**Background**

Car-body plants and the firms that build their lines need a floor-mounted six-axis robot arm. It carries spot-welding guns and moves body panels. The arm ships ready assembled to sites abroad and is bolted down by a small crew. A damaged arm or a wrong fit stops a line, so it must arrive fit to run. We plan 10,000 a year. It is a mid-priced product: buyers compare prices, but also count stoppages.

**Goals**

- Carry 210 kg at a reach of 2,655 mm, measured from the swing axis to the wrist centre.
- Bear load moments of 1,360 N m on axes 4 and 5, and 735 N m on axis 6.
- Reach 120, 105, 110, 140, 140 and 220°/s on axes 1 to 6.
- Work all round its base, with no blind sector.
- Return to a taught point within ±0.1 mm.
- Hold its pose when power fails, and know its position after a year unplugged.
- Bring 24 V at 2 A, six signals and air at 5 bar up the arm for the tool.

**Constraints**

- Three shifts a day at 0 to 45 °C, in dust and weld spatter. The last metre of the arm must have no cable or hose of its own that can burn or snag.
- It bolts to existing steel risers with eight M20 screws, at ±205 and ±322 mm fore and aft and ±272 mm sideways from the swing axis.
- Tools fit ISO 9409-1-125-6-M10.
- Folded for shipping, it stands no higher than 1.8 m. The arm weighs no more than 1,250 kg.
- The controller stands in its own cabinet and drives 400 V servo motors.
- The maker is a sand foundry with a machine shop. It has no metal-mould casting and cannot cut bevel gears.

## Design

## What 210 kg asks of each joint

The payload weighs 2,060 N. A moment of 1,360 N m puts its centre 0.66 m from the wrist centre.

- **Shoulder, forearm level at full lean:** 2,060 × 2.32 + 1,360 = 6,140 N m. The arm's own weight brings it to about 11,400.
- **Elbow, forearm level:** 2,060 × 1.28 + 1,360 = 4,000 N m, or about 5,450 with the arm's weight. At full reach the forearm points 10° down and the load stands above the elbow axis: 1,360 + 4,090 × cos 10° + 340 × 9.81 × 0.225 × sin 10° = 5,520 N m.
- **Floor:** about 14 kN m of tipping at rest, and about 25 in a hard stop, when the shoulder drive brakes at its peak. With the arm diagonal, a corner M20 then takes 25 × √((0.322 / 0.583)² + (0.272 / 0.592)²) = 18 kN, where 0.583 and 0.592 m² are the sums of the screws' squared distances.

## Layout

The shoulder axis stands 312 mm ahead of the swing axis and 670 mm up. The lower arm is 1,075 mm long. The wrist centre lies 1,280 mm ahead of the elbow and 225 mm above it, so 1,300 mm away. At 76° of lean the reach is 312 + 1,075 × sin 76° + 1,300 = 2,655 mm.

| Question | Chosen | Rejected, and why |
|---|---|---|
| Elbow drive | Motor and reducer on the elbow | A parallel link keeps the motor low, but holds the elbow under 180°; this one turns 312° |
| Arm's weight | Spring balancer | A counterweight for 6,400 N m, 0.6 m behind the shoulder, weighs 1.1 t. A bare drive must be twice as large |
| Wrist motors | At the elbow, driving three concentric shafts | In the wrist, three 11 kg motors add 33 × 9.81 × 1.28 = 410 N m to an elbow drive that has nothing to spare |
| Roll joint | At the forearm's front | At its rear the payload tilts the bearing with 3,500 N m; in front, with 1,920 |
| Swing stop | Lug and tipping dog | A fixed 60 mm stud and a 44 mm lug at 271 mm radius block 22° of the circle |

## Springs that follow the arm's weight

The rod's pin is 190 mm from the shoulder axis. With the arm upright it lies in line with the balancer's pivots, so the springs have no lever. Three nested coils pull 20.7 kN there. At 76° they are 173 mm shorter and pull 20.7 + 0.076 × 173 = 33.8 kN on a 190 mm lever, which gives 6,400 N m. The drive keeps at most about 5,570 N m with the forearm level.

The outer coil then sees 8 × 16,500 × 217 / (π × 23³) = 750 MPa, and about 860 on its inside. That is close to what peened, preset spring steel bears, so its fatigue life must be tested.

## Six drives

Two motor sizes give 30 and 12 N m. Cycloidal reducers suit the shock loads and small play. The table takes 85 % efficiency.

| Axis | Ratio | Motor speed, rpm | Needed, N m | Motor gives | Reducer rated |
|---|---|---|---|---|---|
| 1 | 195 | 3,900 | acceleration | 4,970 | 4,900 |
| 2 | 223 | 3,910 | 5,670 | 5,690 | 5,600 |
| 3 | 216 | 3,950 | 5,520 | 5,500 | 4,900 |
| 4 | 152.5 | 3,560 | 1,360 | 1,560 | 1,400 |
| 5 | 144 | 3,360 | 1,360 | 1,470 | 1,400 |
| 6 | 107.6 | 3,940 | 735 | 1,100 | 780 |

The stretched, loaded arm has about 3,500 kg m² about the swing axis. The reducer's 12,250 N m peak gives 3.5 rad/s², so 120°/s takes 0.6 s.

The long twist shaft would whirl below the 2,600 rpm at which it runs. A bronze bush at z 696 splits its span.

## Castings sized by stiffness

The lower arm is a closed box with 12 mm walls. Near the elbow it is 248 × 104 mm and sees about 14 MPa. The forearm is a 154 mm tube with 11 mm walls, at about 23 MPa. Both leave iron far below its strength, which is what small deflection needs.

| Pieces | Material | Process | What it asks of the shape |
|---|---|---|---|
| Base, turret, lower arm, elbow housing, forearm, wrist body, balancer case and head | Ductile iron | Sand casting, machining | Draft, core outlets, 3 mm of stock on faces |
| Tilt housing, bend and gear covers | Aluminium A356 | Sand casting, machining | Deep threads |
| Spur gears and pinions | 16MnCr5 | Turned or forged, hobbed, hardened, ground | Room for the hob |
| Shafts, balancer rod, pivot pins | 42CrMo4 | Turned, ground | Necks behind splines |
| Rod eye | 42CrMo4 | Drop forging | Draft to a middle parting |
| Tool flange, cartridges, spring plate, cable pipe | C45 | Turning; plate forged first | Plain steps |
| Balancer springs | Spring steel | Coiling | Ground ends |
| Panels and brackets | S235 | Laser cutting, some bent | Two gauges |
| Swing dog | S355 | Plasma cutting | Flat outline |
| Encoder caps | PC-ABS | Injection moulding; 60,000 a year repay the moulds | Even 3 mm walls |
| Encoder boards | FR4 | Etching | 46 mm square |

Motors, reducers, bearings, seals and sockets are bought. So are the bevel gears, as lapped pairs set by shims.

## Cables through the swing axis

The harness rises through a 70 mm pipe. It has 1,040 mm of free length for ±185° of twist, or 178° a metre. It then loops to the lower arm and crosses the elbow to the motors. No cable enters the wrist. Tool power, signals and air end at a plate on the elbow.

Main motors draw 20 A through 40 A contacts; I allow these 28 A at 45 °C. Four D cells keep the turn counts.

## Assembly and service

1. Set the base; fit the dog, pipe, swing reducer, turret and swing motor.
2. Add the shoulder reducer, lower arm and motor, then the elbow housing with its reducer, and its motor.
3. Build the forearm with its shafts aside and bolt it on. Slide the finished wrist onto the shafts' splines.
4. Lay the harness and close its clamps, then fit the wrist motors.
5. Close the balancer under a press and pin it. Four jack screws can hold its spring plate when the rod is unpinned.
6. Fit the panels, fill the grease and zero the axes.

The wrist comes off as a unit after one ring of sixteen screws.

## Check against the brief

| Target | Verdict |
|---|---|
| 210 kg at 2,655 mm | Reach met. Load missed for continuous duty with the full wrist moment: the elbow then needs 5,520 N m, while its motor gives 5,500 and its reducer is rated for 4,900 |
| Wrist moments | Not shown: 1,400, 1,400 and 780 N m rated leave 3, 3 and 6 %, but these ratings are estimates, and on axes 4 and 5 the hand's own weight comes on top. Both must be settled with the reducers' maker before release |
| Speeds | Met for each axis. Axes 4 to 6 together can ask 4,015 rpm of a 4,000 rpm motor, so the controller must trim them |
| All round | Met: 370° |
| ±0.1 mm | Not shown: axis 6's play must come down first, then it is to be tested |
| Hold pose | To be tested: the elbow brake must hold 5,520 / 216 = 26 N m, and the shoulder's 5,670 / 223 = 25 |
| A year unplugged | Met: about 12 Ah at 0.18 mA lasts over seven years |
| Tool services | Met, at the elbow: two 0.5 mm² cores for the 2 A, six signal cores and a 6 × 4 mm air hose |
| Last metre clear | Met: about 1.1 m |
| Riser and tool patterns | Met: eight 24 mm holes at ±205 and ±322 by ±272 mm; six M10 on a 125 mm circle |
| Folded height | Met: 1,573 mm of 1,800 |
| Mass | Not shown: about 1,200 kg of 1,250, with cables and grease, but the reducers' weights are estimates and the stronger drives below add to them. Add it up again with the chosen units |
| 0 to 45 °C, dust, weld spatter, three shifts | Missed by the motor cables, which bend tighter than they may, in the swing loop even at mid-travel; the rest is to be tested |
| Mid price | Not costed: drives, castings and machining have to be priced before release |
| Shipped assembled, fit to run | Open: work out the slings' pull on the four M16 eyebolts, and test a packed arm for shocks |
| Own cabinet, 400 V | Met: six 400 V servo motors, wired to sockets in the base's panel |

The arm has these weak spots, and all stay open:

- With the forearm level and the full wrist moment, the elbow reducer carries 5,450 N m against a 4,900 life rating. Its motor has 1 % in hand there, and falls 20 N m short at full reach.
- With the forearm 14° down, the shoulder drive needs an estimated 5,670 N m, slightly over its reducer's rating.
- The 14.5 mm motor cables want a 109 mm bend radius. The swing loop bends to about 76 mm even at mid-travel, and the elbow loop tightens to 100 mm at the ends of its travel.
- Axis 6 has an estimated 2.3 arcminutes of play, or 0.07 mm at 100 mm from its axis. At 0.36 m, where 735 N m puts the payload's centre, that is 0.24 mm, wider than the whole ±0.1 mm band.

The model that follows doesn't have these changes yet, and all four hold up its release:

1. Choose an elbow reducer rated at least a tenth above the estimated 5,520 N m, and a motor and brake that hold as much through it. They add weight and cost, and the mass limit leaves about 50 kg for these and the shoulder's.
2. Work out the shoulder's load with the heavier elbow, then choose a stronger reducer, motor and brake for it.
3. Lead the swing and elbow loops anew, so that no motor cable bends tighter than 109 mm. This may cost room in the turret and beside the elbow.
4. Give axis 6's splines and spur gears closer fits, to cut its play.

design.py (build123d, millimetres) builds the pieces and their assembly, and ends with product, the parts list, where each made piece names the folder of its shop programs. Its other words: bodies: what moves as one, the first standing still; joins: how the copies of a body hold; joints: a tree, each at 0 in the pose drawn; stops: copies that meet at the end of a range; loops: pins that close a linkage; couples: gears, screws, belts and cables; followers: pushed along until they touch; springs: their two ends; order: each copy with the way it comes from, and how far; show: about six seconds of the product at work; stands: false if it is held, hung or bolted down; mounted: what a wall, door or bench holds; pushed: stays until it is moved on; carries: the load of its use; yearly: how many are made in a year; spec: the ratings, loads, sizes and flows of such a product; drives: what moves each axis; tools: tool points with their payload; harnesses: wires and cables with their ends, holds and runs, cut to length. Part 1 of 4:

FILE: design.py
"""Six-axis industrial arm for 210 kg, reach 2655, folded for shipping."""

import math
from collections import defaultdict, namedtuple
from functools import cache, partial

from build123d import *


# ---------------------------------------------------------------- sizes
# The robot's own frame has x forward, y to its left and z up.
SHOULDER_X, SHOULDER_Z = 312, 670
LOWER_ARM, ELBOW_RISE, FOREARM, HAND = 1075, 225, 1280, 215
LEAN = -60  # the lower arm, from upright
HEADING = 90  # the robot reaches toward +y of the product

STOCK = 3  # on cast faces that are machined
DRAFT = 1.5
PRESS = 0.01  # a bearing ring; two such fits take 0.016 of its radial clearance, so all are C3, and those to 50 bore C4
BUSH_PRESS = 0.06
BUSH_CLOSES = 0.06  # a solid bush's E6 bore is so much over size until it is pressed in
PILOT_PLAY = 0.04  # a spigot in its H7 bore
SLIP = 0.03  # a shaft that a bearing passes over, and a dowel in its second hole
RUN_PLAY = 0.08  # a pin or rod in its bush
LEAD_IN = 0.8
EDGE_BREAK = 0.5  # round the machined faces that a hand meets
SHEET, PANEL_T = 3.04, 4.76  # covers, and the plates that are tapped for sockets
O_CORD, O_GROOVE = 2.5, (3.4, 2)  # squeezed by a fifth
PITCH = {3: 0.5, 4: 0.7, 5: 0.8, 6: 1, 8: 1.25, 10: 1.5, 12: 1.75, 16: 2, 24: 3}
CLEAR = {3: 3.2, 4: 4.5, 5: 5.5, 6: 6.6, 8: 9, 10: 11, 12: 13.5, 16: 17.5}
HEADS = {3: (5.5, 2.5), 4: (7, 3), 5: (8.5, 4), 6: (10, 5), 8: (13, 6), 10: (16, 8), 12: (18, 10), 16: (24, 14)}  # ISO 4762: head, key
GREASE_PITCH = {10: 1, 12: 1.5, 22: 1.5}  # DIN 906 plugs and DIN 71412 nipples
Key = namedtuple("Key", "name width height length sunk proud")
KEYS = {15: Key("Key", 5, 5, 12, 3, 2.3), 30: Key("Bevel key", 8, 7, 20, 4, 3.3)}  # DIN 6885 A, by shaft; in pressed hubs only
SPLINE_MODULE, SPLINE_PLAY, RUN_OUT = 0.5, 0.01, 6  # involute splines: the play on each flank, and the neck for the hob
RINGS = {15: (14.3, 1.1, 1, 18.7), 17: (16.2, 1.1, 1, 20.8), 30: (28.6, 1.6, 1.5, 35.6), 55: (53.5, 1.6, 1.5, 59.5), 60: (58.5, 1.6, 1.5, 64.5)}  # DIN 471, the two largest light snap rings: groove and its width, thickness, outside
BEARINGS = {"6002": (15, 32, 9), "6202": (15, 35, 11), "6203": (17, 40, 12), "6802": (15, 24, 5), "61806": (30, 42, 7), "61907": (35, 55, 10), "6010": (50, 80, 16), "6011": (55, 90, 18),
            "61912": (60, 85, 13), "61816": (80, 100, 10), "61820": (100, 125, 13)}
SEALS = {"Pipe seal": (80, 100, 10), "Roll shaft seal": (60, 80, 8), "Bend shaft seal": (30, 40, 7), "Twist shaft seal": (15, 22, 5), "Tilt seal": (85, 100, 9)}
END_FLOAT = 0.3  # of a shaft between two bearings that each locate it one way
SHIMS = {"Drive shims": (63, 80, 1), "Bend shims": (63, 80, 4), "Twist shims": (28, 40, 4), "Mitre shims": (15, 21, 2)}  # DIN 988; the bevels' thrust goes through them, so they set the mesh
SHIM_ROOM = 0.5  # that a shimmed bearing has toward its mesh
DOWELS = {6: 16, 8: 16, 10: 24, 12: 32, 20: 70}  # ISO 8734, by diameter: length
DOWEL_LANDS = {8: 1.6, 10: 2.5, 12: 2.5}  # a dowel beside a pilot only clocks, so its free half is a diamond, with the lands and the g6 size of DIN 6321 C
ZERO_PIN, GAUGE_PIN = 10, 5  # as drawn, a pin passes across J2 and J3, and a two-pin gauge enters across each other axis
STOP_L, STOP_W, STOP_T, STOP_PLATE, STOP_SCREWS = 50, 28, 18, 5, [(-14, 0), (14, 0)]  # buffer pads, pressed flat between cast lugs
OVERRUN = 1.5  # degrees from the end of a range to its stop
SHOULDER_RANGE = (-60, 76)

# Servo motors: z = 0 on the mounting face, the shaft toward +z, the sockets toward +x.
Motor = namedtuple("Motor", "name side body length flange pilot circle screw tapped shaft reach key rim hump cap plug")
MAIN_MOTOR = Motor("Main", side=174, body=172, length=192, flange=18, pilot=114.3, circle=200, screw=12, tapped=22, shaft=35, reach=55, key=10, rim=22, hump=96, cap=50, plug=40)
WRIST_MOTOR = Motor("Wrist", side=130, body=126, length=160, flange=14, pilot=110, circle=145, screw=8, tapped=13, shaft=24, reach=38, key=8, rim=20, hump=78, cap=48, plug=23)
CAP_WALL, CAP_DRAFT, CAP_NOSE = 3, 3, 8
CAP_FILLET = CAP_WALL / 2  # inside a corner, and one wall more outside it
GATE_W, GATE_H = 8, 1.8  # in the side of a cap's skirt
BOARD, BOARD_HOLES, BOARD_POSTS, BOARD_T = 46, 36, 8, 1.6
SOCKET_BACK, SOCKET_HIGH = 28, 14  # a motor's power socket, from its rear end and above its side

# Cycloidal reducers: z = 0 on the input side of the case flange, the carrier's face toward +z; (diameter, z) for each step.
Reducer = namedtuple("Reducer", "name spigot flange body carrier bore case_screw case_circle case_angles out_screw out_circle out_angles module sun crank pins gears dowel dowel_angle")


def spaced(count, first=0.0):
    return [first + 360 * k / count for k in range(count)]


def grouped(middles, count, step):
    return [m + step * (k - (count - 1) / 2) for m in middles for k in range(count)]


SWING = Reducer("Swing", (400, -13), (460, 58), (412, 78), (410, 112), 130, 12, 436, spaced(24, 7.5), 16, 374, grouped([93], 10, 14) + grouped([225, 315], 3, 8.5), 2, 66, 40, 62, (86, 100), 12, 0)
SHOULDER = Reducer("Shoulder", (296, -18), (350, 45), (304, 90), (284, 102), 44, 12, 326, spaced(24, 7.5), 16, 228, grouped(spaced(3, 60), 6, 16), 1.5, 18, 80, 50, (-36, -22), 10, 0)
ELBOW = Reducer("Elbow", (270, -40), (325, 30), (280, 48), (250, 62), 42, 10, 303, spaced(24, 7.5), 12, 214, grouped(spaced(3, 60), 6, 16), 1.25, 18, 92, 42, (-55, -41), 10, 0)
ROLL = Reducer("Roll", (190, -33), (236, 22), (196, 44), (170, 54), 42, 8, 216, spaced(16, 11.25), 8, 150, grouped(spaced(4, 45), 4, 17), 1.5, 36, 36, 60, (-48, -36), 8, 0)
BEND = Reducer("Bend", (180, -5), (234, 22), (190, 63), (164, 73), 36, 8, 212, spaced(15, 12), 10, 120, grouped(spaced(3, 60), 3, 16), 1.5, 21, 42, 40, (-16, -6), 8, 30)
TWIST = Reducer("Twist", (140, -5), (184, 16), (150, 42), (132, 48), 35, 8, 166, grouped([48, 132, 228, 312], 3, 14), 10, 102, spaced(6, 15), 1.5, 16, 28, 40, (-16, -7), 8, 45)
PINNED_BY_ARM = (SHOULDER, ELBOW)  # spur gears cover the backs of these carriers, so their dowels are pressed into the lower arm

# Base
FOOT_X, FOOT_Y, FOOT_T = 355, 305, 36
BASE_TOP, BASE_FLOOR, BASE_ROOF = 210, 188, 165
PANEL_X, PANEL_W, PANEL_H, PANEL_Z = -405, 490, 180, 108
HATCH_X, HATCH_W, HATCH_H, HATCH_Z, HATCH_TOP = 27, 216, 140, 104, 182
ANCHORS = [(sx * x, sy * 272) for x in (205, 322) for sx in (1, -1) for sy in (1, -1)]  # for M20
PIPE_D, PIPE_BORE, PIPE_TOP = 80, 70, 386

# The swing stop: a lug under the table tips a dog in the base's front either way, until the dog lies on a pad at 187 degrees.
DOG_X, DOG_Z, DOG_T, DOG_L, DOG_TILT, DOG_PIN = 263, 80, 25.4, 232, 21, 20
DOG_HEAD, DOG_FLANK, DOG_HEEL, DOG_PAD = 30, 42, 32, 120
DOG_BUSH, DOG_BUSH_L = 25, 30
DOG_PLUG, DOG_PIN_SUNK = 22, 12  # the pin lies between a plug and its hole's floor, and is driven out from behind
DOG_SLOT, DOG_BLOCK = DOG_BUSH_L + 1, (216, 305, 135, 200)  # the block's rear, front, half width and top
SWING_LUG = (254, 288, 22, 280)  # inner and outer radius, half width, underside

# Turret
TABLE_R, TABLE_BOTTOM, TABLE_TOP, DOME_TOP = 290, 316, 362, 380
SPOT_D, SPOT_DEPTH = 27, 2  # under the heads of the swing carrier's screws
COLLAR_R, COLLAR_Z = 218, 302  # the pilot meets the carrier 20 before home and the dowel 16, ahead of the centre gear's bearing at 13
SWING_FACE = BASE_TOP + SWING.carrier[1]
SWING_WHEEL, SWING_PINION, SWING_WHEEL_Z = 140, 27, (333, 350)
PINION_FLOOR = SWING_FACE + 7  # the pinion's pocket is blind, so the face on the carrier's O-ring is unbroken
SWING_MOTOR_Y, SWING_MOTOR_Z = -SWING.module * (SWING_WHEEL + SWING_PINION) / 2, 460
CENTRE_BEARINGS_Z = (279, 353)
CHEEK_Y, SHOULDER_FACE, SHOULDER_MOTOR_Y, SHOULDER_RING, CHEEK_TOP = (-40, 6), 10, -105, 178, 856

# Balancer: z along the rod from the trunnions, x along the trunnions.
TRUNNION_X, BALANCER_Y, TRUNNION_Z = -312, 160, 628
BARREL_R, BARREL_BORE, BARREL_REAR, BARREL_FRONT, BARREL_BOSS = 145, 256, -218, 300, 152
BARREL_FOOT_X, BARREL_FOOT_Y, BARREL_FOOT_Z = (60, 118), -124, (-140, -100)
PIVOT_D, BUSH_D, BUSH_L, EYE_W, EYE_R, EYE_NECK = 40, 46, 20, 40, 35, 72
ROD_D, ROD_BUSH, ROD_BUSH_L, WIPER_D, WIPER_L = 38, 45, 40, 48, 7
GUIDE_D, GUIDE_BORE, GUIDE_Z = 64, 41, (42, 345)  # the head's sleeve has a bush at each end and grease between them; the overhung plate and springs press 0.4 MPa on the inner one
CRANK = 190  # from the shoulder axis to the rod's pin
SPRING_SEAT, SPRING_UPRIGHT, PLATE_T = 296, 464, 14  # at the outer spring
# Soft and far preloaded, the springs pull 21 kN upright and 34 kN at full reach, so their moment follows the arm's weight at every lean.
# At both ends each stands on a step of its own and is centred by the next. They lie 6 and 7 apart, and the outer one, grown by 3, clears the bore by 5.5.
Coil = namedtuple("Coil", "wire outside turns free step pilot")
SPRINGS = {"Inner": Coil(14, 132, 12.5, 610, 18, 26), "Middle": Coil(18, 180, 10.5, 710, 10, 18), "Outer": Coil(23, 240, 8.5, 795, 0, 10)}
COIL_PLAY = 3
JACK_L = SPRING_SEAT - SPRING_UPRIGHT - PLATE_T - BARREL_REAR - 1  # four set screws under the cover catch the unpinned spring plate, and jack it to free the rod's pin
BRACKET_Y = (2 * BALANCER_Y - CHEEK_Y[1], 2 * BALANCER_Y - CHEEK_Y[0])

# Lower arm: x from shoulder to elbow, y to its front, z to the robot's left. Rows: x, rear, front, right, left.
ARM_ROWS = [(40, -128, 132, 84, 262), (170, -100, 164, 68, 264), (300, -76, 176, 72, 269), (515, -70, 178, 110, 281), (730, -66, 174, 156, 292), (880, -84, 164, 192, 296), (1010, -128, 146, 216, 296)]
ARM_WALL, ARM_PARTING = 12, 240
HUB_R, HUB_TOP, HUB_FLOOR, HEAD_R, HEAD_FACE, HEAD_TOP, HEAD_FLOOR = 154, 272, 142, 173, 210, 303, 250
CORE_HOLES, CORE_HOLE_D = [(300, 68), (725, 72)], 48
EAR_TOP = 246
STOP_RADIUS, STOP_Y = {"shoulder": 226, "elbow": 270}, {"shoulder": 40, "elbow": 148}
LUG_END = {"shoulder": 22, "elbow": 143}
SHOULDER_LUG, SHOULDER_BACKING = (20, 42), 70  # the arm's lug, in degrees from its middle line, and the length of the cheek's lugs
ELBOW_STOP, ELBOW_STOP_HALF = -22, 8.5  # the housing's lug with its two pads, in degrees

# Elbow housing: the robot's axes, from the elbow axis.
ELBOW_FACE, ELBOW_MOTOR_Y, ELBOW_RING = 160, 5, 172
GEARBOX_X, GEARBOX_BORE, GEARBOX_FLOOR = (130, 239), 200, 86
# The saddle is a closed box from the bell and the motor's boss to the gearbox, cored through its side and its front
SADDLE_Y, SADDLE_Z, SADDLE_WALL, SADDLE_BLEND, WEB_Y, FRONT_WALL_X = (12, 126), (-108, 198), 12, 12, 108, (208, 226)
SADDLE_CORE_D, SADDLE_SIDE_CORE, SADDLE_FRONT_CORE = 44, (176, -65), (76, -44)  # the zero pin goes in through the first
HARNESS_WINDOW = (-66, -2, -12, 66)  # in the front wall: right, left, bottom, top
WRIST_MODULE, WRIST_FACE_W = 2, 14
Train = namedtuple("Train", "wheel pinion angle start seat sockets")  # teeth, the motor's place round the forearm from the top, x of the gears, shaft seat, way of the sockets
TRAINS = {"Roll": Train(80, 32, 126.5, 196, 55, 90), "Bend": Train(72, 40, 53.5, 176, 30, 90), "Twist": Train(50, 33, -35, 156, 15, 180)}

# Forearm: z along it from the elbow axis, x up.
TUBE_R, TUBE_WALL, FOREARM_FLANGE, FOREARM_FLANGE_T, BELL_R, BELL_END = 77, 11, 140, 23, 120, 1008
FOREARM_PADS = (430, 575, 720)
ROLL_BEARING_Z, ROLL_FRONT_Z = 231, 921
ROLL_SEALS_Z, BULKHEAD_Z, BULKHEAD_BORE = (252, 911), (905, 934), 70  # the tube between the seals is dry

# Wrist: the robot's axes, from the wrist centre.
NECK_FLANGE_X, NECK_FLANGE_R, NECK_LAND, KNUCKLE_R, NOSE_X = (-222, -179), 91, 67.5, 47, 46
BEND_FACE, BEND_COVER_H, TWIST_FACE = -135, 35, 150
CARTRIDGE_Y, CARTRIDGE_D, LEFT_CHEEK = (34, 78, 102), 52, (80, 103)
TILT_SEAL_Y, SUPPORT_Y, CLOSE_PLAY = 82, 92, 0.02  # the seal, the 61816 behind it, and the play of the two pilots that centre its journal
TRANSFER_TEETH, TRANSFER_Y = 25, (105, 119)
TRANSFER_X = 2 * WRIST_MODULE * TRANSFER_TEETH
BEVEL_MODULE, MITRE_TEETH, BEVEL_TEETH, BEVEL_BACKLASH = 3, 15, 24, 0.08  # matched pairs from a gear maker, generated, hardened and lapped
MITRE_Z, BEVEL_Z = (19, 32), (34, 44, 60)  # along the axis from the cones' apex
MITRE_FACE, BEVEL_FACE, STUB = 8.5, 13, 0.8
TOOL_D, TOOL_CIRCLE, TOOL_BORE = 160, 125, 80  # ISO 9409-1-125-6-M10

# Harness clamps, a little closer than their bundles: bore, width, height, length, screw spacing
Clamp = namedtuple("Clamp", "name bore width height length screws")
TRUNK_CLAMP, ARM_CLAMP, BRANCH_CLAMP = Clamp("Trunk clamp", 39, 78, 56, 30, 60), Clamp("Arm clamp", 29, 68, 46, 30, 50), Clamp("Branch clamp", 17, 48, 31, 30, 33)
GEARBOX_CLAMP, TWIST_CLAMP = ARM_CLAMP._replace(name="Gearbox clamp", bore=27), BRANCH_CLAMP._replace(name="Twist clamp", bore=13)


# ---------------------------------------------------------------- features
X, Y, Z = Vector(1, 0, 0), Vector(0, 1, 0), Vector(0, 0, 1)
ORIGIN = Location()

# A machined round: about the z axis of at, from top down to floor, opened from the diameter rough; a fit gets a lead-in.
Bore = namedtuple("Bore", "name at d top floor rough fit", defaults=(0, False))
# Drilled holes, going down from z = 0 of at; kind is "plain", "tapped" or "reamed"; fine is a pitch other than the coarse one.
Holes = namedtuple("Holes", "at points d depth kind fine", defaults=("tapped", None))


def seat(at, out, across=None):
    """A place whose z axis points along out."""
    return Plane(at, x_dir=across or (Z if abs(out.X) > 0.9 else X), z_dir=out).location


def up(z):
    return Pos(0, 0, z)


def flipped(z=0.0):
    return Pos(0, 0, z) * Rot(180, 0, 0)


def polar(radius, angle):
    return radius * math.cos(math.radians(angle)), radius * math.sin(math.radians(angle))


def ring(circle, angles):
    return [polar(circle / 2, a) for a in angles]


def oblong(a0, a1, b0, b1, *radius):
    return [(a0, b0, *radius), (a1, b0, *radius), (a1, b1, *radius), (a0, b1, *radius)]


def centred(width, height, *radius, at=(0, 0)):
    return oblong(at[0] - width / 2, at[0] + width / 2, at[1] - height / 2, at[1] + height / 2, *radius)


def octagon(flats, *radius):
    return [(*polar(flats / 2 / math.cos(math.pi / 8), a), *radius) for a in spaced(8, 22.5)]


def outline(points, plane=Plane.XY):
    """A sketch through points (a, b) or (a, b, corner radius)."""
    with BuildSketch(plane) as sketch:
        Polygon(*[p[:2] for p in points], align=None)
        for a, b, radius in (p for p in points if len(p) == 3):
            fillet(sketch.vertices().sort_by_distance((a, b, 0))[0], radius)
    return sketch.sketch


def spun(points, at=ORIGIN):
    """A body of revolution through points (r, z) about the z axis of at."""
    with BuildPart() as body:
        revolve(outline(points, Plane.XZ), Axis.Z)
    return at * body.part


def rod(d, z0, z1, at=ORIGIN):
    return at * Solid.make_cylinder(d / 2, abs(z1 - z0), Plane.XY.offset(min(z0, z1)))


def slab(axis, points, start, end, draft=0.0, edge=0.0, both=False):
    """An outline across the axis, drawn in the other two coordinates at start and extruded to end; its far edge, or both, rounded."""
    plane, way = {"X": (Plane.YZ.offset(start), X), "Y": (Plane.XZ.offset(-start), Y), "Z": (Plane.XY.offset(start), Z)}[axis]
    way = way * math.copysign(1, end - start)
    face = outline(points, plane).face()
    with BuildPart() as body:
        extrude(face if face.normal_at().dot(way) > 0 else -face, abs(end - start), dir=way)
        if draft:
            walls = [f for f in body.faces() if abs(f.normal_at().dot(way)) < 0.5]
            add(body.solid().draft(walls, Plane(plane.origin, z_dir=way), draft), mode=Mode.REPLACE)
        if edge:
            ends = body.faces().sort_by(Axis((0, 0, 0), way))
            fillet(ends[-1].edges() + (ends[0].edges() if both else []), edge)
    return body.part


def boss(d, height, at, edge=3):
    """A round cast boss whose top lies on z = 0 of at."""
    return spun([(0, 0), (d / 2, 0, edge), (d / 2 + height * 0.05, -height), (0, -height)], at)


def blend(part, shape, radius):
    """Adds the shape to the part, with a fillet where they meet."""
    add(shape)
    fillet(part.edges(Select.NEW), radius)


def cut(*shapes):
    if shapes:
        add(list(shapes), mode=Mode.SUBTRACT)


def piloted(d):
    """A spigot, with play for a milled pilot bore of that size."""
    return d - round(d / 1800, 2)


def faced(name, at, d, inside=0, z=0.0):
    return Bore(name, at, d, z + STOCK + 1, z, inside)


def screw_land(inner, outer, z, at=ORIGIN):
    """The stock that is faced off a cast flange, under its screws' heads."""
    return spun(oblong(inner, outer + 1, z, z + STOCK + 1), at)


def ring_recess(at, d, rough):
    """For an O-ring round a spigot, at the mouth of its bore."""
    return Bore("O-ring recess", at, d + 2 * O_GROOVE[0], 0, -O_GROOVE[1], rough)


def bore(bores):
    cut(*[rod(b.d, b.floor, b.top, b.at) for b in bores if not b.fit])
    cut(*[spun([(0, b.floor), (b.d / 2, b.floor), (b.d / 2, b.top - LEAD_IN), (b.d / 2 + LEAD_IN, b.top), (0, b.top)], b.at) for b in bores if b.fit])


def rim(piece, at):
    """The outline of the face that lies round the origin of at."""
    plane = Plane(at)
    level = [face.outer_wire() for face in piece.faces().filter_by(plane) if abs(plane.to_local_coords(face.center()).Z) < 0.01]
    return next(wire for wire in level if Face(wire).is_inside(plane.origin, 0.02))


def break_edges(part, *places):
    for at in places:
        edges = rim(part, at).edges()
        if len(edges) > 1:
            chamfer(edges, EDGE_BREAK)
        else:
            r = edges[0].radius
            cut(spun([(r - EDGE_BREAK - 0.2, 0.2), (r + 0.2, -EDGE_BREAK - 0.2), (r + 0.2, 0.2)], at))


def grease_ports(at, points, d, depth):
    return Holes(at, points, d, depth, fine=GREASE_PITCH[d])


def grease_way(port, d, depth):
    return Holes(port.at, port.points, d, depth, "plain")


def gauge_hole(at):
    return Holes(at, [(0, 0)], GAUGE_PIN, 6, "reamed")


def stop_seat(joint, angle, sense):
    """Under a buffer pad whose face lies at that angle about the joint's axis, and looks that way round it."""
    return Rot(0, 0, angle) * seat((STOP_RADIUS[joint], -sense * STOP_T, STOP_Y[joint]), Y * sense)


def stop_holes(at):
    return Holes(at, STOP_SCREWS, 6, 13)


def drilled(holes):
    """The drill's diameter and depth under a thread, a reamed seat or a plain hole."""
    if holes.kind == "tapped":
        pitch = holes.fine or PITCH[holes.d]
        return round(holes.d - pitch + 0.01, 1), holes.depth + 2 * pitch
    return (round(holes.d) - 0.2 if holes.d < 13 else holes.d - 0.5, holes.depth) if holes.kind == "reamed" else (holes.d, holes.depth)


def drill(*patterns):
    tools = []
    for holes in patterns:
        d, depth = drilled(holes)
        step = [(d / 2, -holes.depth), (d / 2, -depth)] if depth > holes.depth else [(d / 2, -depth)] * (d < holes.d)
        tool = spun([(0, 0.5), (holes.d / 2, 0.5), (holes.d / 2, -holes.depth), *step, (0, -depth - 0.3 * d)])
        tools += [holes.at * Pos(*p) * tool for p in holes.points]
    cut(*tools)


def stepped(start, outside, inside=(), edge=0.4):
    """The half section of a turned piece from z = start, with steps (diameter, up to z) outside and in the bore; outer corners are chamfered, but for a ring groove's."""
    def chain(steps):
        starts = [start, *(z for _, z in steps)]
        return [p for (d, z), z0 in zip(steps, starts) for p in (Vector(d / 2, z0), Vector(d / 2, z))]

    corners, points = chain(outside) + chain(inside or [(0, outside[-1][1])])[::-1], []
    sharp = [z for (before, z0), (d, z1), (after, _) in zip(outside, outside[1:], outside[2:]) if d < min(before, after) and z1 - z0 < 2.5 for z in (z0, z1)]
    for a, b, c in zip(corners[-1:] + corners, corners, corners[1:] + corners[:1]):
        if b.X and b.Y not in sharp and (b - a).cross(c - b).Z > 0 and min((b - a).length, (c - b).length) > 1.8 * edge:
            points += [b + (a - b).normalized() * edge, b + (c - b).normalized() * edge]
        else:
            points.append(b)
    return [(round(p.X, 4), round(p.Y, 4)) for p in points]


def turn(section):
    revolve(outline(section, Plane.XZ), Axis.Z)


BACKLASH = 0.04  # of the module, off each wheel's teeth


def half_tooth(module, teeth, r, backlash=BACKLASH):
    """Half the angle that a 20 degree involute tooth takes at radius r, in degrees."""
    pressure = math.radians(20)
    there = math.acos(min(1, module * teeth / 2 * math.cos(pressure) / r))
    return math.degrees((math.pi / 2 - backlash) / teeth + math.tan(pressure) - pressure - math.tan(there) + there)


def toothed(module, teeth, z):
    """The outline of a spur gear at height z, with a tooth on +x."""
    pitch = module * teeth / 2
    root, tip = pitch - 1.25 * module, pitch + module
    radii = (max(root, pitch * math.cos(math.radians(20))), pitch, tip)
    edges = []
    for a in spaced(teeth):
        def spot(r, side, middle=a):
            return (*polar(r, middle + side * half_tooth(module, teeth, r)), z)

        for side in (-1, 1):
            edges.append(Edge.make_three_point_arc(*(spot(r, side) for r in radii)))
            if radii[0] > root:
                edges.append(Edge.make_line(spot(root, side), spot(radii[0], side)))
        edges += [Edge.make_line(spot(tip, -1), spot(tip, 1)), Edge.make_line(spot(root, 1), spot(root, -1, a + 360 / teeth))]
    return Wire.combine(edges)[0]


Teeth = namedtuple("Teeth", "module count start end")
Keyway = namedtuple("Keyway", "width to start end")
Keyseat = namedtuple("Keyseat", "d middle")
Spline = namedtuple("Spline", "d start end")
# A turned piece: its half section, spur teeth, the keyway in its bore, keyseats on +x, drilled holes, splines outside and in its bore, and the broach's chip room.
Turned = namedtuple("Turned", "section teeth keyway keyseats holes splines splined chip_room", defaults=((), None, (), (), (), None, None))


def hob(teeth):
    """The blank's rim gives way to a toothed one."""
    module, count, start, end = teeth
    core = module * (count / 2 - 1.25) - 0.7
    cut(spun(oblong(core, core + 4 * module, start, end)))
    extrude(Face(toothed(module, count, start), [Wire.make_circle(core, Plane.XY.offset(start))]), end - start, dir=Z)


def spline_teeth(d):
    return round(d / SPLINE_MODULE) - 2


def spline_bore(d):
    return d - 3.6 * SPLINE_MODULE


def spline_outline(d, hub=False):
    """The section of a splined shaft, or of the broach for its hub, with a tooth on +x."""
    teeth, pitch = spline_teeth(d), d / 2 - SPLINE_MODULE
    radii = [pitch + SPLINE_MODULE * k for k in (-1 if hub else -1.25, -0.4, 0.4, 1.2)]
    flank = [(r, half_tooth(SPLINE_MODULE, teeth, r) + hub * math.degrees(SPLINE_PLAY / r)) for r in radii]
    return [polar(r, middle + side * a) for middle in spaced(teeth) for side in (-1, 1) for r, a in flank[::-side]]


def key_place(keyseat):
    return seat((keyseat.d / 2 - KEYS[keyseat.d].sunk, 0, keyseat.middle), X)


def turned(sizes):
    with BuildPart() as piece:
        turn(sizes.section)
        if sizes.keyway:
            width, to, start, end = sizes.keyway
            cut(slab("Z", oblong(0, to, -width / 2, width / 2), start, end))
        for keyseat in sizes.keyseats:
            size = KEYS[keyseat.d]
            with BuildSketch(Plane(key_place(keyseat))):
                SlotOverall(size.length, size.width)
            extrude(amount=2 * size.height, mode=Mode.SUBTRACT)
        for d, start, end in sizes.splines:
            with BuildSketch(Plane.XY.offset(start)):
                Circle(d / 2 + 1)
                Polygon(*spline_outline(d), align=None, mode=Mode.SUBTRACT)
            extrude(amount=end - start, mode=Mode.SUBTRACT)
        if sizes.chip_room:
            cut(rod(*sizes.chip_room))
        if sizes.splined:
            d, start, end = sizes.splined
            cut(slab("Z", spline_outline(d, hub=True), start, end))
        if sizes.holes:
            drill(*sizes.holes)
        for teeth in sizes.teeth:
            hob(teeth)
    return piece.part


# ---------------------------------------------------------------- skeleton, in the robot's frame
SHOULDER_AXIS = seat((SHOULDER_X, 0, SHOULDER_Z), Y)
ARM = seat((SHOULDER_X, 0, SHOULDER_Z), Y, Z) * Rot(0, 0, LEAN)
HOUSING = Pos((ARM * Pos(LOWER_ARM, 0, 0)).position)
ROLL_AXIS = seat((0, 0, ELBOW_RISE), X)  # in the elbow housing
WRIST = HOUSING * Pos(FOREARM, 0, ELBOW_RISE)
ALONG_X, ALONG_Y = seat((0, 0, 0), X), seat((0, 0, 0), Y)

# With the lower arm upright the rod's pin lies between shoulder axis and trunnions, and the springs have no lever.
TRUNNION = Vector(TRUNNION_X, BALANCER_Y, TRUNNION_Z)
TO_TRUNNION = Vector(TRUNNION_Z - SHOULDER_Z, TRUNNION_X - SHOULDER_X)
PIN = TO_TRUNNION.normalized() * CRANK  # in the lower arm
TO_PIN = (ARM * Pos(PIN.X, PIN.Y, BALANCER_Y)).position - TRUNNION
BALANCER = seat(TRUNNION, TO_PIN.normalized(), Y)
SPRING_FITTED = round(SPRING_UPRIGHT - (TO_PIN.length - TO_TRUNNION.length + CRANK))
ROD_L = round(TO_PIN.length - EYE_NECK - SPRING_SEAT + SPRING_FITTED, 2)


# ---------------------------------------------------------------- base
def clamp_holes(at, clamp):
    """Under a harness clamp; the cable runs along x of at."""
    return Holes(at, [(0, -clamp.screws / 2), (0, clamp.screws / 2)], 6, 13)


def motor_holes(at, motor):
    return Holes(at, ring(motor.circle, spaced(4, 45)), motor.screw, motor.tapped)


def case_holes(at, reducer, depth):
    return Holes(at, ring(reducer.case_circle, reducer.case_angles), reducer.case_screw, depth)


def output_holes(at, reducer, grip):
    """Through a link that lies on a reducer's carrier; at is the reducer's place."""
    return Holes(at * up(reducer.carrier[1] + grip), ring(reducer.out_circle, reducer.out_angles), CLEAR[reducer.out_screw], grip, "plain")


def dowel_hole(reducer):
    """In the carrier's face, between its screws."""
    return Holes(up(reducer.carrier[1]), ring(reducer.out_circle, [reducer.dowel_angle]), reducer.dowel, DOWELS[reducer.dowel] / 2, "reamed")


def facing(at, holes):
    """The same holes in the piece that lies on them; at is the place of the piece that has them."""
    return holes._replace(at=at * holes.at * flipped(), points=[(x, -y) for x, y in holes.points])


def slip_holes(holes):
    return holes._replace(d=holes.d + SLIP, depth=DOWELS[holes.d] / 2 + 1)


def over_dowels(at, holes):
    return slip_holes(facing(at, holes))


def dog_outline(*half):
    return [*half, *((x, -y, *r) for x, y, *r in half[::-1])]


SWING_AT = up(BASE_TOP)
DOG_AT = seat((DOG_X, 0, DOG_Z), X)
DOG_MOUTH = DOG_AT * up(DOG_BLOCK[1] + 5 - DOG_X)
PANEL_AT = seat((PANEL_X, 0, PANEL_Z), -X, -Y)
HATCH_AT = seat((HATCH_X, SHEET - FOOT_Y, HATCH_Z), -Y)
ZERO_PLATE_AT = Pos(0, -246, HATCH_TOP)
CLAMP_POST = (-205, -170, 112)  # rear, front and underside of the post under the base's roof
BRACKET_AT = Pos(CLAMP_POST[0] - SHEET, 0, CLAMP_POST[2] - 8) * Rot(0, 0, 90)
BRACKET_CLAMP, BRACKET_SCREWS = 62, [(-22, 32), (22, 32)]  # its screws face the panel's opening
BOX_PAD_AT = seat((-374, -262, 92), -Y)
BASE_BORES = [
    faced("reducer face", SWING_AT, 480, 385),
    Bore("reducer pilot", SWING_AT, SWING.spigot[0], 0, -15, SWING.spigot[0] - 2 * STOCK, True),
    faced("pipe face", up(BASE_FLOOR), 140, 70),
    ring_recess(up(BASE_FLOOR), PIPE_D, PIPE_D - 2 * STOCK),
    Bore("pipe seat", up(BASE_FLOOR), PIPE_D, -O_GROOVE[1], BASE_ROOF - BASE_FLOOR - 1, PIPE_D - 2 * STOCK, True),
    *[Bore("anchor spot face", Pos(x, y, FOOT_T), 42, 1, -1.5, 22) for x, y in ANCHORS],
]
BASE_RIMS = [flipped(), SWING_AT]
BASE_HOLES = {
    "tooling": Holes(up(FOOT_T), [(330, 120), (330, -120), (-165, 285), (-165, -285)], 8, FOOT_T + STOCK, "plain"),
    "anchors": Holes(up(FOOT_T), ANCHORS, 24, FOOT_T + STOCK, "plain"),
    "eyebolts": Holes(up(FOOT_T), centred(536, 552), 16, FOOT_T + 4),
    "reducer": case_holes(SWING_AT, SWING, 26),
    "pipe": Holes(up(BASE_FLOOR), ring(104, spaced(4, 45)), 6, 12),
    "drain": grease_ports(flipped(BASE_ROOF), [(HATCH_X, 130)], 12, 26),  # the swing reducer's grease outlet, behind the side cover
    "panel": Holes(PANEL_AT, [(x, y) for x in (-233, 0, 233) for y in (-80, 80)], 6, 12),
    "hatch": Holes(HATCH_AT, centred(HATCH_W - 20, HATCH_H - 20), 6, 12),
    "zero plate": Holes(ZERO_PLATE_AT, [(-13, -24), (13, -24)], 6, 11),
    "bracket": Holes(BRACKET_AT * seat((0, -SHEET, 0), Y, -X), BRACKET_SCREWS, 6, 12),
    "box pad": Holes(BOX_PAD_AT, [(0, -28), (0, 34)], 10, 16),
    "dog punch": Holes(DOG_MOUTH, [(0, 0)], 8, DOG_MOUTH.position.X - DOG_BLOCK[0] + 2, "plain"),
    "dog": Holes(DOG_MOUTH, [(0, 0)], DOG_PIN, DOG_PIN_SUNK + DOWELS[DOG_PIN] - 0.5, "reamed"),
    "dog plug": grease_ports(DOG_MOUTH, [(0, 0)], DOG_PLUG, DOG_PIN_SUNK + 2.5),
}


@cache
def base_skin():
    with BuildPart() as base:
        add(spun([(0, 20), (292, 20), (237, 180, 30), (234, BASE_TOP + STOCK), (0, BASE_TOP + STOCK)], Rot(0, 0, 180)))
        tunnel = [(-430, -258), (-348, -258, 16), (-348, -228, 8), (-100, -188), (-100, 188), (-348, 228, 8), (-348, 258, 16), (-430, 258)]
        blend(base, slab("Z", tunnel, 20, 203, DRAFT, 8), 6)
        blend(base, slab("Z", oblong(HATCH_X - 118, HATCH_X + 118, -330, -120), 20, HATCH_TOP, DRAFT, 6), 6)
        _, front, half, top = DOG_BLOCK
        add(slab("Z", oblong(150, front + 5, -half - 5, half + 5, 14), 20, top, DRAFT, 6))
        add(slab("Z", centred(30, 20, 4, at=(BOX_PAD_AT.position.X, BOX_PAD_AT.position.Y + 9)), 20, 158, 1, 3))
        foot = [(-430, -268), (-FOOT_X, -268, 10), (-FOOT_X, -FOOT_Y, 20), (FOOT_X, -FOOT_Y, 20), (FOOT_X, FOOT_Y, 20), (-FOOT_X, FOOT_Y, 20), (-FOOT_X, 268, 10), (-430, 268)]
        add(slab("Z", foot, -STOCK, FOOT_T, DRAFT, 4))
        # The cone's blend on the foot, a gusset each side of the hatch, and the pads for the rating plates
        add(spun([(277, FOOT_T - 6), (299, FOOT_T - 6), (299, FOOT_T - 0.5), (286, FOOT_T - 0.5, 16), (277, FOOT_T + 25)], Rot(0, 0, 180)))
        add([slab("X", [(-215, 30), (-292, 30), (-292, 44), (-215, 176)], HATCH_X + s * 110, HATCH_X + s * 131, edge=5) for s in (-1, 1)])
        add([slab("Z", centred(64, 104, 5, at=(-300, s * 115)), 200, 205, 10) for s in (-1, 1)])
        split(bisect_by=Plane(PANEL_AT), keep=Keep.BOTTOM)
        cut(slab("Y", centred(250, 500, at=(HATCH_X, 0)), HATCH_AT.position.Y, -400))
        cut(*[boss(24, 10, Pos(*p, 6)) for p in BASE_HOLES["tooling"].points])
        cut(spun([(0, BASE_FLOOR + STOCK), (66, BASE_FLOOR + STOCK), (68, BASE_FLOOR - 3), (196, BASE_FLOOR - 3, 6), (197.5, 220), (0, 220)]))
    return base.part


def dog_slot():
    """Its sloping ends take the dog's pads."""
    wall = [Rot(0, 0, DOG_TILT) * Pos(x, DOG_FLANK + STOP_T) for x in (-24, 175)]
    return DOG_AT * slab("Z", dog_outline((wall[0].position.X, wall[0].position.Y, 12), tuple(wall[1].position)[:2]), -DOG_SLOT / 2, DOG_SLOT / 2)


@cache
def base_room():
    with BuildPart() as room:
        add(spun([(0, -30), (276, -30), (274, 26), (226, BASE_ROOF, 20), (0, BASE_ROOF)]))
        add(slab("Z", [(-385, -212, 20), (-100, -170), (-100, 170), (-385, 212, 20)], -30, BASE_ROOF - 1, DRAFT, 10))
        add(slab("X", centred(424, 138, 14, at=(0, PANEL_Z)), -440, -362))
        add(slab("X", oblong(-180, 180, 60, 184, 14), -380, -255))
        add(slab("Y", centred(HATCH_W - 42, HATCH_H - 42, 14, at=(HATCH_X, HATCH_Z)), -340, -150))
        add(rod(PIPE_D - 2 * STOCK, 100, 200))
        cut(slab("Z", oblong(*CLAMP_POST[:2], -36, 36, 4), 190, CLAMP_POST[2]))
        cut(slab("X", [(-66, 22, 12), (66, 22, 12), (128, 180), (-128, 180)], DOG_BLOCK[0], DOG_BLOCK[1]))
    return room.part


def make_base():
    with BuildPart() as base:
        add(base_skin())
        cut(base_room(), dog_slot())
        split(bisect_by=Plane.XY)
        bore(BASE_BORES)
        break_edges(base, *BASE_RIMS)
        drill(*BASE_HOLES.values())
    return base.part


# ---------------------------------------------------------------- turret
SHOULDER_AT = SHOULDER_AXIS * up(SHOULDER_FACE)
SHOULDER_MOTOR_AT = SHOULDER_AXIS * flipped(SHOULDER_MOTOR_Y)
SWING_MOTOR_AT = Pos(0, SWING_MOTOR_Y, SWING_MOTOR_Z)
TRUNNIONS_AT = [seat((TRUNNION_X, CHEEK_Y[0] - 2, TRUNNION_Z), -Y), seat((TRUNNION_X, BRACKET_Y[1] + 2, TRUNNION_Z), Y)]
PIN_SCREWS = ring(58, spaced(4, 45))
FORK_POCKET_Y = -90
CLAMP_PLATE_AT = seat((-104, FORK_POCKET_Y, 540), -Y)
TAIL_TOP = 376
TURRET_CLAMPS_AT = [Pos(-195, 150, TAIL_TOP) * Rot(0, 0, 90), Pos(90, 325, TAIL_TOP)]
SHOULDER_STOPS = [(lean - 90 + lug - sense * OVERRUN, sense) for lean, lug, sense in zip(SHOULDER_RANGE, SHOULDER_LUG, (1, -1))]
SHOULDER_STOPS_AT = [SHOULDER_AXIS * stop_seat("shoulder", *stop) for stop in SHOULDER_STOPS]
ARM_ZEROS = {"shoulder": (225, 0), "elbow": (LOWER_ARM - 196, 30)}  # in the lower arm
SEAL_Z, MOTOR_PAD = 369, 186
# Grease goes into the gear room on the motor's side, drives the air out at the top, and leaves through the reducer by the lower arm's plugs
SHOULDER_PORTS_AT = {"inlet": seat((SHOULDER_X + 91, -92, SHOULDER_Z - 12), X), "vent": seat((SHOULDER_X, -92, SHOULDER_Z + 91), Z)}
TURRET_BORES = [
    Bore("carrier face", flipped(TABLE_BOTTOM), 402, 0, TABLE_BOTTOM - SWING_FACE, 300),
    Bore("carrier pilot", flipped(COLLAR_Z), SWING.carrier[0], 0, COLLAR_Z - SWING_FACE, 398, True),
    Bore("bearing boss", flipped(CENTRE_BEARINGS_Z[1]), 160, STOCK + 1, 0, 90),
    Bore("centre gear bearing seat", flipped(CENTRE_BEARINGS_Z[1]), 125 + PILOT_PLAY, 0, -13 - END_FLOAT, 94, True),
    Bore("relief for the inner ring", flipped(CENTRE_BEARINGS_Z[1]), 119, -13, -15, 94),
    Bore("pipe seal seat", flipped(CENTRE_BEARINGS_Z[1]), 100, -15, -29, 94, True),
    Bore("swing motor pilot", SWING_MOTOR_AT, MAIN_MOTOR.pilot, 0, -8, 106, True),
    faced("shoulder reducer face", SHOULDER_AT, 2 * SHOULDER_RING + 6, 281),
    Bore("shoulder reducer pilot", SHOULDER_AT, SHOULDER.spigot[0], 0, -20, 288, True),
    Bore("shoulder motor pilot", SHOULDER_MOTOR_AT, MAIN_MOTOR.pilot, 0, -8, 106, True),
    *[faced("trunnion face", at, 104, 30) for at in TRUNNIONS_AT],
    *[Bore("trunnion bore", at, PIVOT_D, 0, -50, PIVOT_D - 2 * STOCK, True) for at in TRUNNIONS_AT],
]
TURRET_SPOTS = [Bore("spot face", Pos(*p, TABLE_TOP), SPOT_D, 10, -SPOT_DEPTH) for p in ring(SWING.out_circle, SWING.out_angles)]
TURRET_RIMS = [SWING_MOTOR_AT, SHOULDER_AT, *TRUNNIONS_AT]
TURRET_HOLES = {
    "tooling": Holes(up(TABLE_TOP), [*ring(520, (25, 210)), (0, -274)], 8, 50, "plain"),
    "tail tooling": Holes(up(TAIL_TOP), [(-270, 200), (-110, 340), (30, 340)], 8, 40, "plain"),
    "cheek tooling": Holes(seat((0, CHEEK_Y[0], 0), -Y), [(-100, 718), (100, 470), (58, 760), (509, 559)], 8, 50, "plain"),
    "carrier": output_holes(SWING_AT, SWING, TABLE_TOP - SWING_FACE),
    "swing motor": motor_holes(SWING_MOTOR_AT, MAIN_MOTOR),
    "reducer": case_holes(SHOULDER_AT, SHOULDER, 30),
    "reducer, through": Holes(SHOULDER_AT, ring(SHOULDER.case_circle, [a for a in SHOULDER.case_angles if not 20 < a < 150]), 10.3, 56, "plain"),
    "shoulder motor": motor_holes(SHOULDER_MOTOR_AT, MAIN_MOTOR),
    "right trunnion": Holes(TRUNNIONS_AT[0], PIN_SCREWS, 6, 14),
    "left trunnion": Holes(TRUNNIONS_AT[1], PIN_SCREWS, 6, 14),
    "clamp plate": Holes(CLAMP_PLATE_AT, [(-74, -16), (-74, 16)], 6, 12),
    "rear clamp": clamp_holes(TURRET_CLAMPS_AT[0], ARM_CLAMP),
    "side clamp": clamp_holes(TURRET_CLAMPS_AT[1], ARM_CLAMP),
    **{f"stop {k}": stop_holes(at) for k, at in enumerate(SHOULDER_STOPS_AT, 1)},
    "dowel": over_dowels(SWING_AT, dowel_hole(SWING)),
    "swing zero": gauge_hole(seat((0, -TABLE_R, TABLE_BOTTOM + 12), -Y)),
    "shoulder zero": Holes(ARM * Pos(*ARM_ZEROS["shoulder"]) * flipped(CHEEK_Y[0]), [(0, 0)], ZERO_PIN, 99, "reamed"),
    "rim": Holes(seat((0, -TABLE_R, TABLE_BOTTOM + 12), -Y), [(-20, 0), (20, 0)], 5, 10),
    "lugs": Holes(seat((0, -TABLE_R, 358), -Y), [(s * 140 + d, 0) for s in (-1, 1) for d in (-24, 0, 24)], 10, 18),
    "fork pocket": Holes(seat((0, FORK_POCKET_Y, 0), -Y), [(-187, 682), (-187, 608), (-268, 530), (-187, 495)], 12, 26),
    "tail": Holes(seat((-325, 0, 0), -X, Y), [(150, -364), (150, -403)], 12, 20),
    "grease": grease_ports(seat((0, SWING_MOTOR_Y - 84, 408), -Y), [(0, 0)], 12, 35),
    **{f"shoulder grease {way}": grease_ports(at, [(0, 0)], 12, 44) for way, at in SHOULDER_PORTS_AT.items()},
}


def swing_lug():
    inner, outer, half, underside = SWING_LUG
    return slab("Z", oblong(-outer, -inner, -half, half, 4), TABLE_BOTTOM, underside, DRAFT, 2)


def swing_collar():
    inside = SWING.carrier[0] / 2 - STOCK
    return spun([(inside - 0.5, TABLE_BOTTOM), (inside, COLLAR_Z), (COLLAR_R - 1, COLLAR_Z, 2), (COLLAR_R, TABLE_BOTTOM)])


def turret_cheek():
    """With the right trunnion's eye, the fork pocket and the ring for the shoulder reducer."""
    right, left = CHEEK_Y
    edge = [(-283, 345), (-300, 520, 40), (-382, 610, 55), (-352, 690, 55), (-235, 730, 60), (-118, 742, 150), (66, 795, 10), (80, CHEEK_TOP, 12), (172, CHEEK_TOP, 12), (250, 780), (470, 640), (540, 528, 20), (494, 452, 20), (400, 446, 40), (384, 345)]
    with BuildPart() as cheek:
        add(slab("Y", edge, left, right, edge=7, both=True))
        blend(cheek, slab("Y", [(-272, 412, 14), (-162, 412, 14), (-156, 712, 14), (-228, 706, 14), (-250, 600, 60), (-280, 535, 30)], right + 10, FORK_POCKET_Y, 3, 6), 10)
        blend(cheek, boss(98, 20, TRUNNIONS_AT[0] * up(STOCK), 2), 3)
        blend(cheek, spun([(0, 13), (SHOULDER_RING, 13), (SHOULDER_RING, -46, 5), (154, -46, 2), (151, -64, 8), (132, -68, 8), (126, -84, 6), (0, -84)], SHOULDER_AXIS * Rot(0, 0, -45)), 0.8)
        add(slab("Y", centred(182, 182, 22, at=(SHOULDER_X, SHOULDER_Z)), -70, SHOULDER_MOTOR_Y - STOCK, DRAFT))
        add([at * slab("Z", oblong(-STOP_L / 2 - 1, STOP_L / 2 + 1, -38, 38, 4), 0, -SHOULDER_BACKING) & slab("Y", oblong(0, 600, 400, 900), 0, STOP_Y["shoulder"] + STOP_W / 2 + 2) for at in SHOULDER_STOPS_AT])
        # The rib from the eye to the fork pocket, and the pocket's foot
        add(seat((-344, right + 2, 582), -Y, Vector(0.67, 0, -0.74)) * slab("Y", [(0, -8), (112, -8), (112, 44), (0, 0)], -6, 6, edge=3, both=True))
        add(slab("Y", oblong(-264, -166, 350, 424, 6), right + 10, right - 20, 3, 4))
        # The ear's block, the pad for the casting's number, and the boss on the ring
        add([slab("Y", oblong(88, 166, 806, 842, 8), right + 10, right - 12, 8, 3), slab("Y", [(-70, 708, 6), (30, 720, 6), (30, 758, 6), (-70, 742, 6)], right + 5, right - 3, 10)])
        add(slab("Y", oblong(SHOULDER_X - 6, SHOULDER_X + 36, CHEEK_TOP - 17, CHEEK_TOP, 6), 2, right - 2, edge=2))
    return cheek.part

@cache
def turret_casting():
    with BuildPart() as turret:
        # The table, its nose and its tail
        add(spun([(0, TABLE_BOTTOM), (TABLE_R, TABLE_BOTTOM), (TABLE_R - 2, TABLE_TOP, 7), (172, TABLE_TOP, 2), (164, DOME_TOP, 8), (0, DOME_TOP)]))
        blend(turret, slab("Z", [(150, -240), (305, -172, 40), (398, -78, 30), (398, 40, 40), (200, 200)], TABLE_BOTTOM, TABLE_TOP - 1, 2.5, 6), 10)
        blend(turret, slab("Z", [(-325, 105, 15), (-235, 20), (-195, 95, 30), (-130, 185, 60), (0, 225, 150), (125, 215, 15), (125, 366, 20), (-255, 366, 30), (-325, 290, 30)], 340, TAIL_TOP, 0, 5), 10)
        add([slab("Y", centred(88, 32, 4, at=(s * 140, 358)), -215, -TABLE_R) for s in (-1, 1)])
        add([swing_lug(), swing_collar(), slab("Y", oblong(-30, 30, TABLE_BOTTOM, TABLE_BOTTOM + 26), 10 - TABLE_R, -TABLE_R)])
        # The cheek, and the buttress under the shoulder motor
        add(turret_cheek())
        loft([outline([(186, -205, 20), (290, -160, 30), (378, -70, 20), (378, -20), (186, -20)], Plane.XY.offset(350)), outline([(236, -102, 12), (330, -102, 20), (392, -62, 12), (392, -20), (236, -20)], Plane.XY.offset(590))])
        # The left trunnion's bracket and its cradle
        add(slab("Y", [(-256, 350), (-150, 350), (-250, 560, 200), (-250, 690, 60), (-374, 690, 60), (-374, 580, 60), (-270, 450, 120)], *BRACKET_Y, edge=7, both=True))
        add(slab("X", [(128, 345), (280, 345), (288, 440, 80), (335, 500), (335, 530), (310, 520, 20), (255, 452, 80), (128, 428, 12)], -295, -325, edge=4))
        add([slab("Z", [(-322, 280), (-303, 266), (-240, 330), (-256, 350)], 345, 490), boss(98, 20, TRUNNIONS_AT[1] * up(STOCK), 2)])
        # The swing motor's pedestal
        add(spun([(0, 356), (97, 356), (80, 366, 14), (76, 430, 14), (87, 444), (0, 444)], Pos(0, SWING_MOTOR_Y, 0)))
        add([slab("Z", centred(176, 176, 14, at=(0, SWING_MOTOR_Y)), 442, SWING_MOTOR_Z + STOCK), boss(30, 20, TURRET_HOLES["grease"].at)])
        # Cored: cable window, pockets and gear rooms
        cut(slab("Y", [(-150, DOME_TOP + 1, 20), (68, DOME_TOP + 1, 8), (68, 700, 50), (-150, 690, 40)], -62, 20))
        cut(slab("Y", [(-254, 432, 12), (-178, 432, 12), (-174, 692, 12), (-212, 690, 12), (-232, 590, 30), (-260, 532, 20)], 10, -68, 2, 6))
        loft([outline([(208, -170, 10), (280, -140, 20), (358, -62, 10), (358, -46), (208, -46)], Plane.XY.offset(356)), outline([(244, -102, 10), (316, -94, 20), (368, -64, 10), (368, -58), (244, -58)], Plane.XY.offset(540))], mode=Mode.SUBTRACT)
        cut(*[slab("Y", oblong(x0, x1, 372, 466, 12), 10, -60) for x0, x1 in ((228, 282), (300, 352))])
        cut(spun([(0, 300), (154, 300), (152, 358, 6), (80, 358), (76, 350), (47, 350), (47, 381), (0, 381)]))
        cut(spun([(0, PINION_FLOOR), (33, PINION_FLOOR, 2), (33, 372), (53, 385), (53, 470), (0, 470)], Pos(0, SWING_MOTOR_Y, 0)))
        cut(spun([(0, 20), (145, 20), (143, -36, 4), (110, -45, 20), (53, -84, 10), (53, -120), (0, -120)], SHOULDER_AXIS))
        cut(*[rod(PIVOT_D - 2 * STOCK, -55, 10, at) for at in TRUNNIONS_AT])
    return turret.part


def make_turret():
    with BuildPart() as turret:
        add(turret_casting())
        cut(*[at * slab("Z", centred(MOTOR_PAD, MOTOR_PAD, 20), 0, 2 * STOCK) for at in (SWING_MOTOR_AT, SHOULDER_MOTOR_AT)])
        bore(TURRET_BORES + TURRET_SPOTS)
        break_edges(turret, *TURRET_RIMS)
        drill(*TURRET_HOLES.values())
    return turret.part


# ---------------------------------------------------------------- lower arm
HUB_FACE = SHOULDER_FACE + SHOULDER.carrier[1] - 5
HEAD_AT = Pos(LOWER_ARM, 0, 0)
ROD_PIN_AT = Pos(PIN.X, PIN.Y, EAR_TOP)
ARM_CLAMPS_AT = [Pos(340, -10, 290), Pos(850, -10, 306)]
ELBOW_LUGS = ((-5, 5), (13, 23))  # angles from the arm's middle line
ARM_PAD_AT = seat((515, 64, 105), Vector(0.2, 0, -1).normalized(), Vector(1, 0, 0.2))
ARM_ZEROS_AT = {joint: Pos(*ARM_ZEROS[joint]) * flipped(z) for joint, z in (("shoulder", 63), ("elbow", 184))}
ARM_BORES = [
    faced("hub face", flipped(HUB_FACE), 2 * HUB_R + 2, 270),
    Bore("shoulder carrier pilot", flipped(HUB_FACE), SHOULDER.carrier[0], 0, -5, 160, True),
    faced("head face", HEAD_AT * flipped(HEAD_FACE), 2 * HEAD_R + 6, 236),
    Bore("elbow carrier pilot", HEAD_AT * flipped(HEAD_FACE), ELBOW.carrier[0], 0, HEAD_FACE - ELBOW_FACE - ELBOW.carrier[1], 160, True),
    faced("hub bolt face", up(HUB_FLOOR), 260, 190),
    faced("head bolt face", HEAD_AT * up(HEAD_FLOOR), 244, 180),
    faced("ear face", ROD_PIN_AT, 71, 30),
    Bore("rod pin bore", ROD_PIN_AT, PIVOT_D, 0, -136, PIVOT_D - 0.5, True),
]
ARM_RIMS = [flipped(HUB_FACE), HEAD_AT * flipped(HEAD_FACE)]
ARM_HOLES = {
    "hub tooling": grease_ports(up(HUB_FLOOR), [(0, 48), (0, -48)], 10, 40),  # also the grease ways
    "head tooling": grease_ports(HEAD_AT * up(HEAD_FLOOR), [(0, 48), (0, -48)], 10, 40),  # also the grease ways
    "rod pin": Holes(ROD_PIN_AT * up(STOCK), [(0, 0)], PIVOT_D - 0.5, 140, "plain"),
    "shoulder": output_holes(up(SHOULDER_FACE), SHOULDER, HUB_FLOOR - HUB_FACE - 5),
    "elbow": output_holes(HEAD_AT * up(ELBOW_FACE), ELBOW, HEAD_FLOOR - ELBOW_FACE - ELBOW.carrier[1]),
    "pin screws": Holes(ROD_PIN_AT, PIN_SCREWS, 6, 14),
    "shoulder dowel": facing(up(SHOULDER_FACE), dowel_hole(SHOULDER)),
    "elbow dowel": facing(HEAD_AT * up(ELBOW_FACE), dowel_hole(ELBOW)),
    **{f"{joint} zero": Holes(at, [(0, 0)], ZERO_PIN, 11, "reamed") for joint, at in ARM_ZEROS_AT.items()},
    "lower clamp": clamp_holes(ARM_CLAMPS_AT[0], ARM_CLAMP),
    "upper clamp": clamp_holes(ARM_CLAMPS_AT[1], ARM_CLAMP),
    "pad": Holes(ARM_PAD_AT, [(-28, 22), (0, 22), (28, 22), (-28, -22), (28, -22)], 6, 9),
}


def arm_section(row, wall):
    """A rounded box section that leans in from the parting on both sides."""
    x, rear, front, right, left = row[0], row[1] + wall, row[2] - wall, row[3] + wall, row[4] - wall
    lean = math.tan(math.radians(DRAFT)) * (ARM_PARTING - right)
    corner = 20 - wall
    return outline([(rear + lean, right, corner), (front - lean, right, corner), (front, ARM_PARTING), (front - 6, left, corner), (rear + 6, left, corner), (rear, ARM_PARTING)], Plane.YZ.offset(x))


@cache
def lower_arm_skin():
    with BuildPart() as arm:
        loft([arm_section(row, 0) for row in ARM_ROWS])
        add(slab("Z", [(*polar(r, a), 6) for r, a in oblong(200, 252, *SHOULDER_LUG)], 120, LUG_END["shoulder"], 2, 3))  # the stop lug
        cut(spun([(0, 0), (198, 0), (194, HUB_FACE + 1, 5), (0, HUB_FACE + 1)], Rot(0, 0, 180)))
        cut(spun([(0, 100), (186, 100), (182, HEAD_FACE + 1, 4), (0, HEAD_FACE + 1)], HEAD_AT))
        add(spun([(0, HUB_FACE - STOCK), (HUB_R - 4, HUB_FACE - STOCK), (HUB_R, ARM_PARTING), (HUB_R - 1, HUB_TOP, 6), (0, HUB_TOP)], Rot(0, 0, 170)))
        add(spun([(0, HEAD_FACE - STOCK), (HEAD_R - 1, HEAD_FACE - STOCK), (HEAD_R, ARM_PARTING), (HEAD_R - 2, HEAD_TOP, 12), (0, HEAD_TOP)], HEAD_AT))
        # The clevis for the balancer's rod
        ear = [(PIN.X - 75, -120), (PIN.X - 38, PIN.Y - 44, 34), (PIN.X + 38, PIN.Y - 44, 34), (PIN.X + 56, -120)]
        add(slab("Z", ear, BALANCER_Y - EYE_W / 2 - 2, 112))
        add(slab("Z", ear, BALANCER_Y + EYE_W / 2 + 2, EAR_TOP - 1))
        add(boss(69, 6, ROD_PIN_AT * up(STOCK), 1))
        add([at * slab("Z", centred(44, 76, 8), -26, 0, 5, 2) for at in ARM_CLAMPS_AT])
        add(ARM_PAD_AT * slab("Z", centred(108, 96, 14), -12, 0, 20, 2))
        add([HEAD_AT * slab("Z", [(*polar(STOP_RADIUS["elbow"] + dr, 180 - a), 5) for dr, a in oblong(-STOP_L / 2, STOP_L / 2, *lug)], 200, LUG_END["elbow"], 1, 3) for lug in ELBOW_LUGS])
        add([boss(22, 14, at, 2) for at in ARM_ZEROS_AT.values()])
        # Bolt wells, and the rough recesses for the carriers
        for at, floor, land, r in ((ORIGIN, HUB_FLOOR, (98, 128), HUB_R - 19), (HEAD_AT, HEAD_FLOOR, (93, 120), HEAD_R - 26)):
            cut(spun([(0, floor - 1), (land[0] - 2, floor - 1), (land[0], floor + STOCK), (land[1], floor + STOCK), (land[1] + 1, floor - 1), (r, floor - 1, 4), (r + 5, 320), (0, 320)], at))
        for at, floor, r in ((ORIGIN, HUB_FACE + 5, SHOULDER.carrier[0] / 2), (HEAD_AT, ELBOW_FACE + ELBOW.carrier[1], ELBOW.carrier[0] / 2)):
            cut(spun([(0, floor + 6), (82, floor + 6, 4), (86, floor - STOCK), (r - STOCK - 1, floor - STOCK), (r - STOCK, floor - 20), (0, floor - 20)], at))
    return arm.part


@cache
def lower_arm_room():
    with BuildPart() as room:
        loft([arm_section(row, ARM_WALL) for row in ARM_ROWS])
        cut(spun([(0, 0), (212, 0), (210, 124, 14), (HUB_R, 124), (HUB_R, 320), (0, 320)], Rot(0, 0, 180)))
        cut(spun([(0, 100), (200, 100), (198, 226, 12), (HEAD_R - 4, 226), (HEAD_R - 4, 320), (0, 320)], HEAD_AT))
        add([spun([(0, 40), (CORE_HOLE_D / 2 - 1, 40), (CORE_HOLE_D / 2 + 4, ARM_PARTING), (CORE_HOLE_D / 2, 330), (0, 330)], Pos(x, y, 0)) for x, y in CORE_HOLES])
    return room.part


def make_lower_arm():
    with BuildPart() as arm:
        add(lower_arm_skin())
        cut(lower_arm_room())
        bore(ARM_BORES)
        break_edges(arm, *ARM_RIMS)
        drill(*ARM_HOLES.values())
    return arm.part


# ---------------------------------------------------------------- elbow housing
def motor_offset(train):
    return polar(WRIST_MODULE * (train.wheel + train.pinion) / 2, train.angle)


ELBOW_AT = ALONG_Y * up(ELBOW_FACE)
ELBOW_MOTOR_AT = ALONG_Y * flipped(ELBOW_MOTOR_Y)
GEARBOX_AT = ROLL_AXIS * up(GEARBOX_X[1])
WRIST_MOTORS_AT = {name: ROLL_AXIS * Pos(*motor_offset(train)) * flipped(GEARBOX_X[0]) for name, train in TRAINS.items()}
FOREARM_SCREWS = ring(250, spaced(12))
# The harness leaves under the forearm, through the one sector that the lower arm never sweeps.
ELBOW_CLAMP_AT = seat((268, 46, 52), X, -Y) * Rot(0, 0, 28) * Rot(0, 25, 0)
GEARBOX_CLAMP_AT, TWIST_CLAMP_AT = seat((168, -112, 68), -Z, -Y), seat((142, SADDLE_Y[0] - 3, 40), -Y, Vector(-0.8, 0, 0.6))
BRANCH_CLAMP_AT = seat((162, -172, 128), -Y, Z)
TOOL_PLATE_AT = seat((226, -100, 10), X, Y)
ELBOW_BOSS_ANGLES = (100, 130, 165, 195, 230)
ELBOW_BOSSES = ring(290, ELBOW_BOSS_ANGLES)
ELBOW_STOPS_AT = [ALONG_Y * stop_seat("elbow", ELBOW_STOP + sense * ELBOW_STOP_HALF, sense) for sense in (1, -1)]
ELBOW_PORTS_AT = {"inlet": seat((-36, 46, -92), -Z), "vent": seat((-36, 46, 92), Z)}  # into the reducer's gear room, as at the shoulder
FOREARM_DOWEL = Holes(up(GEARBOX_X[1]), ring(250, [15]), 10, DOWELS[10] / 2, "reamed")
